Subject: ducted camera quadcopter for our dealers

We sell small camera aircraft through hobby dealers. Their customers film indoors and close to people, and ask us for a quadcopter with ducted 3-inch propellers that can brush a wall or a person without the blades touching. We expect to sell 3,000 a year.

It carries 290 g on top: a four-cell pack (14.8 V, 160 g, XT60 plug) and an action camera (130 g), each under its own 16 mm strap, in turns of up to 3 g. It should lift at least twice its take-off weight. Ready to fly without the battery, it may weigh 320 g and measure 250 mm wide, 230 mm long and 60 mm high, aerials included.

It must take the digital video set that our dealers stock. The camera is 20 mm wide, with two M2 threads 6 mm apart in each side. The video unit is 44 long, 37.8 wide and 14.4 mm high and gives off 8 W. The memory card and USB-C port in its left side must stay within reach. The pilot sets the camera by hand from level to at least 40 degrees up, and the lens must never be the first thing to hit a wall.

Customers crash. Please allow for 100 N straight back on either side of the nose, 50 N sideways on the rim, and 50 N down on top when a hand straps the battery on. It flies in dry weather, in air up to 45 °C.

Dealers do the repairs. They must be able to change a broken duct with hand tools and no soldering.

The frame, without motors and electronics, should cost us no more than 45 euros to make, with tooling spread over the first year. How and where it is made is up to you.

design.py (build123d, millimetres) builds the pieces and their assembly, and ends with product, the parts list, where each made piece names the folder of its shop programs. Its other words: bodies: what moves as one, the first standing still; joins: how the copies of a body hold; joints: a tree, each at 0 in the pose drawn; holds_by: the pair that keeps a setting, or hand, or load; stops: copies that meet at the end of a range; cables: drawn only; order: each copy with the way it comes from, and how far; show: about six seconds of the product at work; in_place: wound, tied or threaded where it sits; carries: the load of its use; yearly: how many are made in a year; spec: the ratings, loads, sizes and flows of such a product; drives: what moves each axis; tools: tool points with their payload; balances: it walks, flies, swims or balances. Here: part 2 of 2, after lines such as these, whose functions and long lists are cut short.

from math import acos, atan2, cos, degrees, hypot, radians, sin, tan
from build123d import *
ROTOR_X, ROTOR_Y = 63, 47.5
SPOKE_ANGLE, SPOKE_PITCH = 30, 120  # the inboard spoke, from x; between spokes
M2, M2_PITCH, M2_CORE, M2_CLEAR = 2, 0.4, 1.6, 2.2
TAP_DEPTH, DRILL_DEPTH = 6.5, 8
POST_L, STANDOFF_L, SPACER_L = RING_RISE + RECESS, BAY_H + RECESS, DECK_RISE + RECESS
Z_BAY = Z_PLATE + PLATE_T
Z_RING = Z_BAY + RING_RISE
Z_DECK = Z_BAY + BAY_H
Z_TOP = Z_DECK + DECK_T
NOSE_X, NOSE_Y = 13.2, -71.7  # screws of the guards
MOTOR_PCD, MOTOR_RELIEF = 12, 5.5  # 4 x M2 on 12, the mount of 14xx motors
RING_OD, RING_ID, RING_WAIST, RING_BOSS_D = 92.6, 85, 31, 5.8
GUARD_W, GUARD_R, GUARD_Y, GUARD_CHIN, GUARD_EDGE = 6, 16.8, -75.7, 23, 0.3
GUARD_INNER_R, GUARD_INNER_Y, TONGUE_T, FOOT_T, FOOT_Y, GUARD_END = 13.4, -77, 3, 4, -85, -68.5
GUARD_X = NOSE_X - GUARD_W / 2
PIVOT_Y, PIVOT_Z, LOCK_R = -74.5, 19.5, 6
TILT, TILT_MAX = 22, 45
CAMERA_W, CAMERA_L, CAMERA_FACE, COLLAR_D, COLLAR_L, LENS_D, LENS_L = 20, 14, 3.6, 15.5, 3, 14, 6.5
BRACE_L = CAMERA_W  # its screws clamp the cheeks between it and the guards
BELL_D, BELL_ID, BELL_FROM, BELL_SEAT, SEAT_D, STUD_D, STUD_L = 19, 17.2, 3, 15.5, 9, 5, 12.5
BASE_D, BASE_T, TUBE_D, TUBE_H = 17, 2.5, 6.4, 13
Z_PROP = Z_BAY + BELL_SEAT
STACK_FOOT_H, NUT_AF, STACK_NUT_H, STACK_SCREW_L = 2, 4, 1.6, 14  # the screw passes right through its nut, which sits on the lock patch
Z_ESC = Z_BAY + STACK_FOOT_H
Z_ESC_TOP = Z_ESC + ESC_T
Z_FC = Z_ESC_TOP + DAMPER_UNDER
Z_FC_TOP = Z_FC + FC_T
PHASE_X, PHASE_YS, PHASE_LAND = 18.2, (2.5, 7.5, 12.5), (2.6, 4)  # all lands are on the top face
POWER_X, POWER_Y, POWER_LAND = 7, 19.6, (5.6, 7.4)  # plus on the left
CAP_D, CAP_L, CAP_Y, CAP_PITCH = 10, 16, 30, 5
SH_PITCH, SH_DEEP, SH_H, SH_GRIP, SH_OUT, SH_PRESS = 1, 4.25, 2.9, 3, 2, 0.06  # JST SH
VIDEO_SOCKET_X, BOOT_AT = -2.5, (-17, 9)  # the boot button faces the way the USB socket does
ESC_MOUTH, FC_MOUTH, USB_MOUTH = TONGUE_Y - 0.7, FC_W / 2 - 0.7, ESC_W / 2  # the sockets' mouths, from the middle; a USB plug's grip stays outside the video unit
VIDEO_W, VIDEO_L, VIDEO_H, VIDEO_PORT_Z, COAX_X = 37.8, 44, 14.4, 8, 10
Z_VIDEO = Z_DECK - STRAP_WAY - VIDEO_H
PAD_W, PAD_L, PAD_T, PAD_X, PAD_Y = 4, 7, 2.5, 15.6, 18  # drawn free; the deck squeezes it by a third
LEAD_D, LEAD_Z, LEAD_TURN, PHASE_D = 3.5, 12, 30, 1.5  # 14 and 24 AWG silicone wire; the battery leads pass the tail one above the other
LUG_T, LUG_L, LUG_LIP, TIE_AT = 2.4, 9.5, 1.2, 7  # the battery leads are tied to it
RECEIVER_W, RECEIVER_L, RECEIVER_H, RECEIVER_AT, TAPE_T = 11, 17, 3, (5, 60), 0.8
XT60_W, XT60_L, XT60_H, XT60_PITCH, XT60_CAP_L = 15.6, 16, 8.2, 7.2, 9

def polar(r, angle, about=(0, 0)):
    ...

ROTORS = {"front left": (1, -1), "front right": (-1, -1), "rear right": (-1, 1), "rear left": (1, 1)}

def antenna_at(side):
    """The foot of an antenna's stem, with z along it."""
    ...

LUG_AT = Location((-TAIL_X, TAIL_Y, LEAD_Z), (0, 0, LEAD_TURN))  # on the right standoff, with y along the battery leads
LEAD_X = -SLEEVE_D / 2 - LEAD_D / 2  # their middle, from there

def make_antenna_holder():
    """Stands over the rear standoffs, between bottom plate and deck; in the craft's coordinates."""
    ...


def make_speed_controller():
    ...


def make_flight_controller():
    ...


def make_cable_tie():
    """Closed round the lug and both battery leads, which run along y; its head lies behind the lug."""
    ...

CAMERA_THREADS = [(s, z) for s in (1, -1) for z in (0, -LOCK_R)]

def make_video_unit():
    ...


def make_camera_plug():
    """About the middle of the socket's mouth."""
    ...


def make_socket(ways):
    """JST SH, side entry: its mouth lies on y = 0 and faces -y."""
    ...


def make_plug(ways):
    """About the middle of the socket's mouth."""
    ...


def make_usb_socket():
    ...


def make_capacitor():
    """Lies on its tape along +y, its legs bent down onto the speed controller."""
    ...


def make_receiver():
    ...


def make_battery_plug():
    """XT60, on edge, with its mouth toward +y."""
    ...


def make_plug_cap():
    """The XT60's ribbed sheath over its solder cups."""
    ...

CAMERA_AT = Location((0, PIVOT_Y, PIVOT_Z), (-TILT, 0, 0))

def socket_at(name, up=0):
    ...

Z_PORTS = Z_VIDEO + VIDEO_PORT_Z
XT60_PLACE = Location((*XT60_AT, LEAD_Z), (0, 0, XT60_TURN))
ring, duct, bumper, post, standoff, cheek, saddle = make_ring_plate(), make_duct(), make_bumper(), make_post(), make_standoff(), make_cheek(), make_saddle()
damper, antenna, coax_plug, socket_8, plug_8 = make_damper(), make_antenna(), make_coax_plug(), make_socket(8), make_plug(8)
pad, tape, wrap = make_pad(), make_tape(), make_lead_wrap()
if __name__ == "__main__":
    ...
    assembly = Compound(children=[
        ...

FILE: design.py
        Pos(0, 0, Z_ESC) * make_speed_controller(),  # Speed controller-1
        Pos(0, 0, Z_FC) * make_flight_controller(),  # Flight controller-1
        Pos(0, CAP_Y, Z_BAY + TAPE_T) * make_capacitor(),  # Capacitor-1
        *[socket_at(name) * socket_8 for name in ("esc", "fc")],  # Stack socket
        *[socket_at(name, SH_H / 2) * plug_8 for name in ("esc", "fc")],  # Stack plug
        socket_at("video") * make_socket(6),  # Video socket-1
        socket_at("video", SH_H / 2) * make_plug(6),  # Video plug-1
        socket_at("receiver") * make_socket(4),  # Receiver socket-1
        socket_at("receiver", SH_H / 2) * make_plug(4),  # Receiver plug-1
        socket_at("usb") * make_usb_socket(),  # USB socket-1
        *[Location((0, 0, Z_VIDEO), (0, 0, turn)) * saddle for turn in (180, 0)],  # Saddle
        Pos(0, 0, Z_VIDEO) * make_video_unit(),  # Video unit-1
        *[Pos(sx * PAD_X, sy * PAD_Y, Z_VIDEO + VIDEO_H) * pad for sx, sy in ROTORS.values()],  # Pad
        Location((0, VIDEO_L / 2, Z_PORTS), (0, 0, 180)) * plug_8,  # Video unit plug-1
        Pos(0, -VIDEO_L / 2, Z_PORTS) * make_camera_plug(),  # Camera plug-1
        *[Location((s * COAX_X, VIDEO_L / 2, Z_PORTS), (-90, 0, 0)) * coax_plug for s in (1, -1)],  # Antenna plug
        Pos(0, 0, 0) * make_antenna_holder(),  # Antenna holder-1
        *[antenna_at(s) * antenna for s in (1, -1)],  # Antenna
        *[Pos(x, y, Z_BAY) * tape for x, y in (RECEIVER_AT, (0, CAP_Y + CAP_L / 2))],  # Tape
        Pos(*RECEIVER_AT, Z_BAY + TAPE_T) * make_receiver(),  # Receiver-1
        XT60_PLACE * make_battery_plug(),  # Battery plug-1
        XT60_PLACE * make_plug_cap(),  # Plug cap-1
        LUG_AT * Pos(LEAD_X, TIE_AT) * make_cable_tie(),  # Cable tie-1
    ])


def copies(name, *numbers):
    return [f"{name}-{n}" for n in numbers]


def every(name, count):
    return copies(name, *range(1, count + 1))


def thread(start, end, male=False, d=M2, pitch=M2_PITCH):
    return {"male": male, "d": d, "pitch": pitch, "from": list(start), "to": list(end)}


def tapped_ends(length):
    return [thread((0, 0, 0), (0, 0, TAP_DEPTH)), thread((0, 0, length), (0, 0, length - TAP_DEPTH))]


def guard_threads(side):
    x = side * GUARD_W / 2
    return [thread((x, NOSE_Y, Z_BAY), (x, NOSE_Y, Z_BAY + FOOT_T)), thread((x, NOSE_Y, Z_DECK), (x, NOSE_Y, Z_DECK - TONGUE_T))]


def button_screw(length):
    return {"bought": f"button head socket screw M2x{length} with thread lock patch", "material": "stainless steel", "finish": "stainless steel", "threads": [thread((0, 0, 0), (0, 0, -length), True)]}


def bought(name, material, finish, grams, **more):
    return {"bought": name, "material": material, "finish": finish, "grams": grams, **more}


def lead(d, finish, *points, start=None, end=None):
    """A cable on the frame through these points; start and end are its directions there."""
    at = [Vector(p) for p in points]
    steps = [(b - a).normalized() for a, b in zip(at, at[1:])]
    ways = [Vector(start) if start else steps[0], *[(a + b).normalized() for a, b in zip(steps, steps[1:])], Vector(end) if end else steps[-1]]
    return {"d": d, "finish": finish, "through": [["frame", [round(v, 2) for v in p], [round(v, 3) for v in w]] for p, w in zip(at, ways)]}


def motor_lead(sx, sy, k):
    """Along the inboard spoke, under duct and bumper, onto the k-th pad from the board's end."""
    lane, z, top = (1 - k) * (PHASE_D + 0.05), Z_BAY + PHASE_D / 2 + 0.05, Z_ESC_TOP + PHASE_D / 2
    spoke = [polar(lane, 90 + SPOKE_ANGLE, polar(-r, SPOKE_ANGLE, (ROTOR_X, ROTOR_Y))) for r in (BASE_D / 2 + 4, 30, 37.5, 40.5, 46.5)]
    x, pad = PHASE_X + k * (PHASE_D + 0.3), PHASE_YS[2 - k]
    way = [(*p, z + rise) for p, rise in zip(spoke, (0, 0, 0, 0.1, 1))] + [(x + 0.9 - 0.35 * k, 18.4 - 0.9 * k, top)] + [(x - 0.2, pad + 5.5, top + 0.2)] * bool(k) + [(PHASE_X, pad, top + 0.1)]
    return lead(PHASE_D, "orange rubber", *[(sx * x, sy * y, h) for x, y, h in way])


def battery_lead(side, finish, *bay):
    """From its land past the capacitor, through the bay and the tie, to the plug; plus lies uppermost."""
    lug = [(LUG_AT * Pos(LEAD_X, y, side * LEAD_D / 2)).position for y in (0, TIE_AT, LUG_L)]
    return lead(LEAD_D, finish, *[(side * POWER_X, y, Z_ESC_TOP + LEAD_D / 2) for y in (POWER_Y - 2, CAP_Y, CAP_Y + CAP_L - 2)], *bay, *lug,
                *[(XT60_PLACE * Pos(0, y, side * XT60_PITCH / 2)).position for y in (0, 2, XT60_CAP_L)])


def antenna_lead(side):
    root = Plane(antenna_at(side))
    return lead(1.4, "black rubber", (side * COAX_X, VIDEO_L / 2 + 4, Z_PORTS), (side * COAX_X, 35, 22.5), (side * 7, 52, 21), (side * 3, 68, 19.8), (side * 2.8, 77.5, 19.6), root.origin,
                start=AFT, end=root.z_dir)


AFT, FORE = (0, 1, 0), (0, -1, 0)
Z_ESC_PLUG, Z_FC_PLUG = Z_ESC_TOP + SH_H / 2, Z_FC_TOP + SH_H / 2
Z_RECEIVER = Z_BAY + TAPE_T + RECEIVER_H / 2
CAMERA_TAIL = CAMERA_AT * Pos(0, CAMERA_L - CAMERA_FACE, -LOCK_R / 2)
# The camera's cable bows to the left, with slack for the whole tilt
camera_cable = lead(1.6, "black rubber", CAMERA_TAIL.position, (2.5, -58, 9), (9, -51, 8.5), (11, -44, 14), (7.5, -39, 20.5), (2, -32, 23.5), (0, -VIDEO_L / 2 - SH_OUT, Z_PORTS),
                    start=(0, *polar(1, -TILT)), end=AFT)
camera_cable["through"][0][0] = "camera"

MOTOR = "brushless outrunner motor 1408, 4000 KV, 16.8 V 15 A, shaft M5"
CAMERA = "digital FPV camera, 20 mm case, fed by its video unit"
XT60 = "XT60 battery plug with its sheath, 60 A"
DAMPER = "silicone stack grommet with steel sleeve, M2, for a 3.6 mm hole"
CARBON = {"material": "phenolic laminate", "finish": "#3a3a3f plastic"}
PILLAR = {"material": "aluminium 6061-T6", "finish": "black anodised"}
GUARD = {"material": "aluminium 6061-T6", "finish": "aluminium"}
UP, DOWN = [0, 0, 1], [0, 0, -1]


def put(names, way=UP, travel=40):
    return {"put": names if isinstance(names, list) else [names], "from": list(way), "travel": travel}


def motor(n):
    return [f"Motor base-{n}", f"Motor stator-{n}", f"Motor windings-{n}", f"Motor bell-{n}", *copies("Motor bearing", 2 * n - 1, 2 * n)]


PROPELLERS = ["Clockwise propeller-1", "Anticlockwise propeller-1", "Clockwise propeller-2", "Anticlockwise propeller-2"]
NUMBERED = list(enumerate(ROTORS, 1))


def spin(turns):
    return {name: 360 * turns * (-1) ** n for n, name in NUMBERED}


product = {
    "name": "Ducted 3-inch cinewhoop quadcopter",
    "yearly": 3000,
    "pieces": {
        "Bottom plate": {"folder": "bottom_plate", **CARBON},
        "Ring plate": {"folder": "ring_plate", **CARBON, "material": "FR4"},  # glass-epoxy, for knocks on the rim
        "Deck": {"folder": "deck", **CARBON},
        "Cheek": {"folder": "cheek", **CARBON},
        "Duct": {"folder": "duct", "material": "PC", "finish": "#ff6a0a plastic"},
        "Bumper": {"folder": "bumper", "material": "foam", "finish": "black foam"},
        "Post": {"folder": "post", **PILLAR, "threads": tapped_ends(POST_L)},
        "Standoff": {"folder": "standoff", **PILLAR, "threads": tapped_ends(STANDOFF_L)},
        "Brace": {"folder": "brace", **PILLAR, "threads": tapped_ends(BRACE_L)},
        "Left guard": {"folder": "left_guard", **GUARD, "threads": guard_threads(1)},
        "Right guard": {"folder": "right_guard", **GUARD, "threads": guard_threads(-1)},
        "Battery pad": {"folder": "battery_pad", "material": "rubber EPDM", "finish": "#2e2e32 rubber"},  # self-adhesive sheet
        "Saddle": {"folder": "saddle", "material": "PA6-GF30", "finish": "black plastic"},
        "Antenna holder": {"folder": "antenna_holder", "material": "PA12", "finish": "black plastic"},
        "Speed controller": {"folder": "speed_controller", "material": "FR4", "finish": "black plastic"},
        "Flight controller": {"folder": "flight_controller", "material": "FR4", "finish": "black plastic"},
        "Insulator": {"folder": "insulator", "material": "PET", "finish": "black plastic"},  # self-adhesive film
        "Motor base": bought(MOTOR, "aluminium 7075", "black anodised", 1.8, threads=[thread((*polar(MOTOR_PCD / 2, a), 0), (*polar(MOTOR_PCD / 2, a), BASE_T)) for a in range(45, 360, 90)]),
        "Motor bearing": bought(MOTOR, "bearing steel", "steel", 0.2),
        "Motor stator": bought(MOTOR, "silicon steel", "blackened steel", 3.8),
        "Motor windings": bought(MOTOR, "copper", "copper", 2.5),
        "Motor bell": bought(MOTOR, "aluminium and steel", "black anodised", 6.2, threads=[thread((0, 0, BELL_SEAT), (0, 0, BELL_SEAT + STUD_L), True, STUD_D, 0.8)]),
        "Clockwise propeller": bought("propeller 3 x 3 inch, three blades, clockwise, bore 5", "PC", "clear", 1.5),
        "Anticlockwise propeller": bought("propeller 3 x 3 inch, three blades, anticlockwise, bore 5", "PC", "clear", 1.5),
        "Propeller nut": bought("nylon-insert lock nut M5, aluminium", "aluminium", "black anodised", 0.6, threads=[thread((0, 0, 0), (0, 0, 4.7), False, STUD_D, 0.8)]),
        "Motor screw": button_screw(5),
        "Lead wrap": bought("cloth tape, 9 mm wide", "fabric", "dark grey fabric", 0.05),
        "Camera": bought(CAMERA, "aluminium", "aluminium", 6, threads=[thread((s * CAMERA_W / 2, 0, z), (s * (CAMERA_W / 2 - 3.5), 0, z)) for s, z in CAMERA_THREADS]),
        "Lens": bought(CAMERA, "plastic and glass", "black plastic", 2.2),
        "Camera screw": button_screw(4),
        "Brace screw": button_screw(10),
        "Bottom screw": button_screw(8),
        "Foot screw": button_screw(6),
        "Ring screw": button_screw(6),
        "Tail screw": button_screw(6),
        "Deck screw": button_screw(10),
        "Spacer": bought("aluminium spacer 2.2 x 4 x 2.5", "aluminium", "black anodised", 0.05),
        "Guard screw": button_screw(5),
        "Stack screw": button_screw(STACK_SCREW_L),
        "Stack foot": bought("hexagon spacer M2 x 2, threaded through, 4 across flats, brass", "brass", "brass", 0.18, threads=[thread((0, 0, 0), (0, 0, STACK_FOOT_H))]),
        "Stack nut": {"bought": "ISO4032 M2"},
        "Damper": bought(DAMPER, "silicone", "blue rubber", 0.07),
        "Damper sleeve": bought(DAMPER, "stainless steel", "stainless steel", 0.07),
        "Capacitor": bought("low-ESR electrolytic capacitor 470 uF 35 V, 10 x 16", "aluminium", "#23305c plastic", 2),
        "Stack socket": bought("JST SH socket, 8 ways, side entry", "nylon", "white plastic", 0.2),
        "Stack plug": bought("JST SH plug, 8 ways", "nylon", "white plastic", 0.1),
        "Video socket": bought("JST SH socket, 6 ways, side entry", "nylon", "white plastic", 0.15),
        "Video plug": bought("JST SH plug, 6 ways", "nylon", "white plastic", 0.1),
        "Receiver socket": bought("JST SH socket, 4 ways, side entry", "nylon", "white plastic", 0.1),
        "Receiver plug": bought("JST SH plug, 4 ways", "nylon", "white plastic", 0.1),
        "USB socket": bought("USB Micro-B socket", "steel", "steel", 0.3),
        "Video unit": bought("digital FPV video unit, 5.8 GHz, 7.4 to 17.6 V 8 W", "aluminium", "aluminium", 37.6),
        "Pad": bought("self-adhesive silicone foam pad 4 x 7 x 2.5, to 200 C", "foam", "black foam", 0.03),
        "Video unit plug": bought("video unit plug, 8 ways", "nylon", "white plastic", 0.1),
        "Camera plug": bought("micro-coaxial camera plug, keyed", "nylon", "black plastic", 0.1),
        "Antenna plug": bought("MMCX plug", "brass", "brass", 0.4),
        "Antenna": bought("5.8 GHz circularly polarised antenna", "ABS", "black plastic", 3.3),
        "Receiver": bought("2.4 GHz radio control receiver, 5 V 0.1 A, in its sleeve", "FR4", "black plastic", 1.2),
        "Tape": bought("double-sided foam tape pad 9 x 15", "foam", "grey foam", 0.1),
        "Battery plug": bought(XT60, "nylon", "yellow plastic", 3.4),
        "Plug cap": bought(XT60, "nylon", "dark grey plastic", 0.6),
        "Cable tie": bought("cable tie 2.5 x 100, nylon, 80 N", "pa66", "black plastic", 0.3, flexible=True),
    },
    "bodies": {
        "frame": ["Bottom plate-1"],
        **{f"{name} rotor": [f"Motor bell-{n}", PROPELLERS[n - 1], f"Propeller nut-{n}"] for n, name in NUMBERED},
        "camera": ["Camera-1", "Lens-1", *every("Camera screw", 4)],
    },
    "joins": [
        *[[damper, "Flight controller-1", "snap"] for damper in every("Damper", 4)],
        *[[part, "Speed controller-1", "solder"] for part in ("Stack socket-1", "Capacitor-1")],
        *[[part, "Flight controller-1", "solder"] for part in ("Stack socket-2", "Video socket-1", "Receiver socket-1", "USB socket-1")],
        *[[f"{name} plug-{n}", f"{name} socket-{n}", "press"] for name, n in (("Stack", 1), ("Stack", 2), ("Video", 1), ("Receiver", 1))],
        *[[plug, "Video unit-1", "press"] for plug in ("Video unit plug-1", "Camera plug-1", *every("Antenna plug", 2))],  # these plugs snap in
        *[[antenna, "Antenna holder-1", "snap"] for antenna in every("Antenna", 2)],
        ["Cable tie-1", "Antenna holder-1", "tie"],
        ["Battery pad-1", "Deck-1", "glue"],
        *[[stuck, "Bottom plate-1", "glue"] for stuck in ("Insulator-1", *every("Tape", 2), *every("Lead wrap", 4))],
        *[[pad, "Video unit-1", "glue"] for pad in every("Pad", 4)],
        ["Receiver-1", "Tape-1", "glue"], ["Capacitor-1", "Tape-2", "glue"],
    ],
    "joints": [
        *[{"name": name, "type": "hinge", "on": "frame", "moves": f"{name} rotor", "at": [sx * ROTOR_X, sy * ROTOR_Y, Z_PROP], "axis": UP} for name, (sx, sy) in ROTORS.items()],
        {"name": "camera tilt", "type": "hinge", "on": "frame", "moves": "camera", "at": [0, PIVOT_Y, PIVOT_Z], "axis": [-1, 0, 0], "range": [-TILT, TILT_MAX - TILT],
         "holds_by": ["Cheek-1", "Camera-1"]},  # its screws take an L-key, with the foam pressed back
    ],
    "stops": [{"joint": "camera tilt", "at": end, "between": ["Camera screw-2", "Cheek-1"]} for end in (-TILT, TILT_MAX - TILT)],
    # 4000 KV is 2.4 mN m an ampere: 8 A rated, 15 A peak, 40,000 rpm
    "drives": [{"joint": name, "by": [f"Motor stator-{n}", f"Motor bell-{n}"], "rated": 0.019, "peak": 0.036, "speed": 240000} for n, name in NUMBERED],
    "tools": [{"on": "Deck-1", "at": [0, 0, Z_TOP], "payload_kg": 0.29}],  # battery and action camera, each with its own strap; the pack's passes under the deck's waist
    "carries": [{"on": ["Deck-1"], "newtons": 9}],  # that payload at 3 g
    "balances": True,
    # VBAT 14.8 V (16.8 full), 60 A peak: four-cell pack, XT60 plug, two 14 AWG leads, speed controller, with the capacitor and a surge diode across it.
    #   Pulling the plug cuts all drives; the radio's arming switch stops them. The main line has no fuse: one that blew would drop the craft.
    # Motors 1 to 4, 15 A peak: one three-phase bridge each on the speed controller, three orange leads; position by back EMF.
    # Gate supply 10 V and logic 3.3 V, 0.1 A: regulators on the speed controller.
    # VBAT 0.6 A behind a 2 A fuse, four throttle signals: eight-wire harness to the flight controller, which carries gyro and barometer.
    #   Its USB socket and boot button face the right waist, the video unit's USB-C port and card the left; both take right-angle plugs.
    #   A TVS array behind that socket clamps both data lines and VBUS.
    # 9 V 1 A and a serial port: flight controller, grey harness, video unit; that feeds the camera and both antennas by coaxial cables.
    # 5 V 0.1 A and a serial port: flight controller, four-wire harness, receiver.
    "cables": [
        *[motor_lead(*s, k) for s in ROTORS.values() for k in range(3)],
        battery_lead(-1, "black rubber", (-8.2, 53, 9.6), (-12, 64.5, 10.2)),
        battery_lead(1, "red rubber", (4.4, 53, 11), (-3, 59.6, 12.8), (-11, 66, 13.7)),
        *[lead(0.7, colour + " rubber", (x, -ESC_MOUTH - SH_OUT, Z_ESC_PLUG), (x, -26.5, 8.3), *[(x, *polar(2.9, a, (-29, 11))) for a in range(270, 89, -45)], (x, -24, 13.4), (x, -FC_MOUTH - SH_OUT, Z_FC_PLUG), start=FORE, end=AFT)
          for k, colour in enumerate(("red", "black", "pink", "pink", "pink", "pink", "red", "black")) for x in [(k - 3.5) * SH_PITCH]],
        *[lead(1.6, "#d8d8d8 rubber", (s, VIDEO_L / 2 + SH_OUT, Z_PORTS), (1 + s, 34, 24.3), (8 + s, 54, 27), (17.3 + s, 71.5, 29.9),
               *[(19.3 + s - (a / 90) ** 2 * 0.6, *polar(6, a, (76.5, 24.2))) for a in range(90, -91, -30)],
               (17.2 + s, 72, 18.4), (13 + s, 64, 18.9), (3 + s, 47, 18), (VIDEO_SOCKET_X + 0.5 + s, 31.5, 16.5), (VIDEO_SOCKET_X + s, 22, Z_FC_PLUG + 0.5), (VIDEO_SOCKET_X + s, FC_MOUTH + SH_OUT, Z_FC_PLUG), start=AFT, end=FORE)
          for s in (-0.9, 0.9)],
        lead(1.3, "yellow rubber", (FC_MOUTH + SH_OUT, 0, Z_FC_PLUG), (21.3, 5, 12.7), (18.5, 12.5, 12.2), (12.3, 19.5, 12), (10.6, 26, 11.8), (11.2, 36, 10.5), (10.6, 45.5, 7.5),
             (RECEIVER_AT[0] + 3, RECEIVER_AT[1] - RECEIVER_L / 2, Z_RECEIVER), start=(1, 0, 0), end=AFT),
        lead(0.9, "black rubber", (RECEIVER_AT[0] + RECEIVER_W / 2, RECEIVER_AT[1] + 6, Z_RECEIVER), (17, 72, Z_RECEIVER), (25, 88, Z_RECEIVER), start=(1, 0.5, 0)),  # the receiver's aerial
        antenna_lead(1), antenna_lead(-1),
        camera_cable,
    ],
    "order": [
        put("Bottom plate-1"),
        put(every("Post", 12) + every("Standoff", 2)), put(every("Bottom screw", 14), DOWN, 12),
        *[put(motor(n)) for n, _ in NUMBERED], put(every("Motor screw", 16), DOWN, 10),
        {"put": every("Lead wrap", 4), "in_place": "wound"},
        put(every("Stack screw", 4), DOWN, 15), put(every("Stack foot", 4), UP, 12), put("Insulator-1"), put(every("Tape", 2)),
        put("Receiver-1"), put("Antenna holder-1"),
        # Capacitor and battery leads, with their plug on, are soldered and tested on the bench; the motor leads once the board is in
        {"group": "speed controller", "steps": [put("Speed controller-1"), put(["Stack socket-1", "Capacitor-1"], UP, 15)]},
        put("@speed controller"), put(["Battery plug-1", "Plug cap-1"]), {"put": ["Cable tie-1"], "in_place": "tied"},
        {"group": "flight controller", "steps": [put("Flight controller-1"), put(["Stack socket-2", "Video socket-1", "Receiver socket-1", "USB socket-1"], UP, 5),
                                                 *[put([f"Damper-{n}", f"Damper sleeve-{n}"], DOWN, 5) for n in range(1, 5)]]},
        put("@flight controller"), put(every("Stack nut", 4), UP, 10),
        put(every("Stack plug", 2), FORE, 20), {"put": ["Video plug-1"], "path": [[0, 4, 0], [0, 0, 30]]}, put("Receiver plug-1", (1, 0, 0), 10),
        put(every("Saddle", 2)),
        *[put(f"Antenna-{n}", Plane(antenna_at(s)).z_dir, 20) for n, s in ((1, 1), (2, -1))],
        {"group": "cage", "steps": [
            put(["Camera-1", "Lens-1"]), put("Cheek-1", (1, 0, 0), 5), put("Cheek-2", (-1, 0, 0), 5),
            put(copies("Camera screw", 1, 2), (1, 0, 0), 6), put(copies("Camera screw", 3, 4), (-1, 0, 0), 6),
            put("Brace-1", DOWN, 10), put("Left guard-1", (1, 0, 0), 10), put("Brace screw-1", (1, 0, 0), 12),
            put("Right guard-1", (-1, 0, 0), 10), put("Brace screw-2", (-1, 0, 0), 12)]},
        put("@cage"), put(every("Foot screw", 2), DOWN, 10),
        put(every("Bumper", 2)), put(every("Duct", 4)), put(every("Ring plate", 2)), put(every("Ring screw", 8), UP, 10),
        put("Video unit-1"), put(["Video unit plug-1", *every("Antenna plug", 2)], AFT, 10), put("Camera plug-1", FORE, 10), put(every("Pad", 4), UP, 10),
        # The spacers stand on the ring plates' tabs; the deck's recesses centre them, and its screws clamp them
        put(every("Spacer", 4), UP, 10),
        {"group": "deck", "steps": [put("Deck-1"), put("Battery pad-1", UP, 5)]},
        put("@deck"), put(every("Deck screw", 4) + every("Tail screw", 2) + every("Guard screw", 2), UP, 10),
        put(PROPELLERS), put(every("Propeller nut", 4), UP, 15),
    ],
    "show": [
        {"move": {"camera tilt": -TILT}, "seconds": 0.8},
        {"move": {"camera tilt": TILT_MAX - TILT}, "seconds": 1},
        {"move": {"camera tilt": 0}, "seconds": 0.6},
        {"move": spin(2), "seconds": 1.4, "steady": True},
        {"move": spin(9), "seconds": 2.4, "steady": True},
    ],
    "spec": {"grams": 294, "volts": 14.8, "size": [225, None, None],  # built, without battery; the mass is an estimate; 35 high but for the antennas
             "loads": [*[{"on": base, "newtons": 3.5, "way": UP} for base in every("Motor base", 4)],  # full thrust
                       {"on": "Left guard-1", "newtons": 100, "way": list(AFT), "at": [GUARD_X + GUARD_W / 2, GUARD_Y - GUARD_R, Z_TOP - GUARD_R]},  # knocks
                       {"on": "Ring plate-1", "newtons": 50, "way": [-1, 0, 0], "at": [ROTOR_X + RING_OD / 2, -ROTOR_Y, Z_RING]},
                       {"on": "Deck-1", "newtons": 50, "way": DOWN, "at": [0, 0, Z_TOP]}]},  # a hand straps the battery on
}
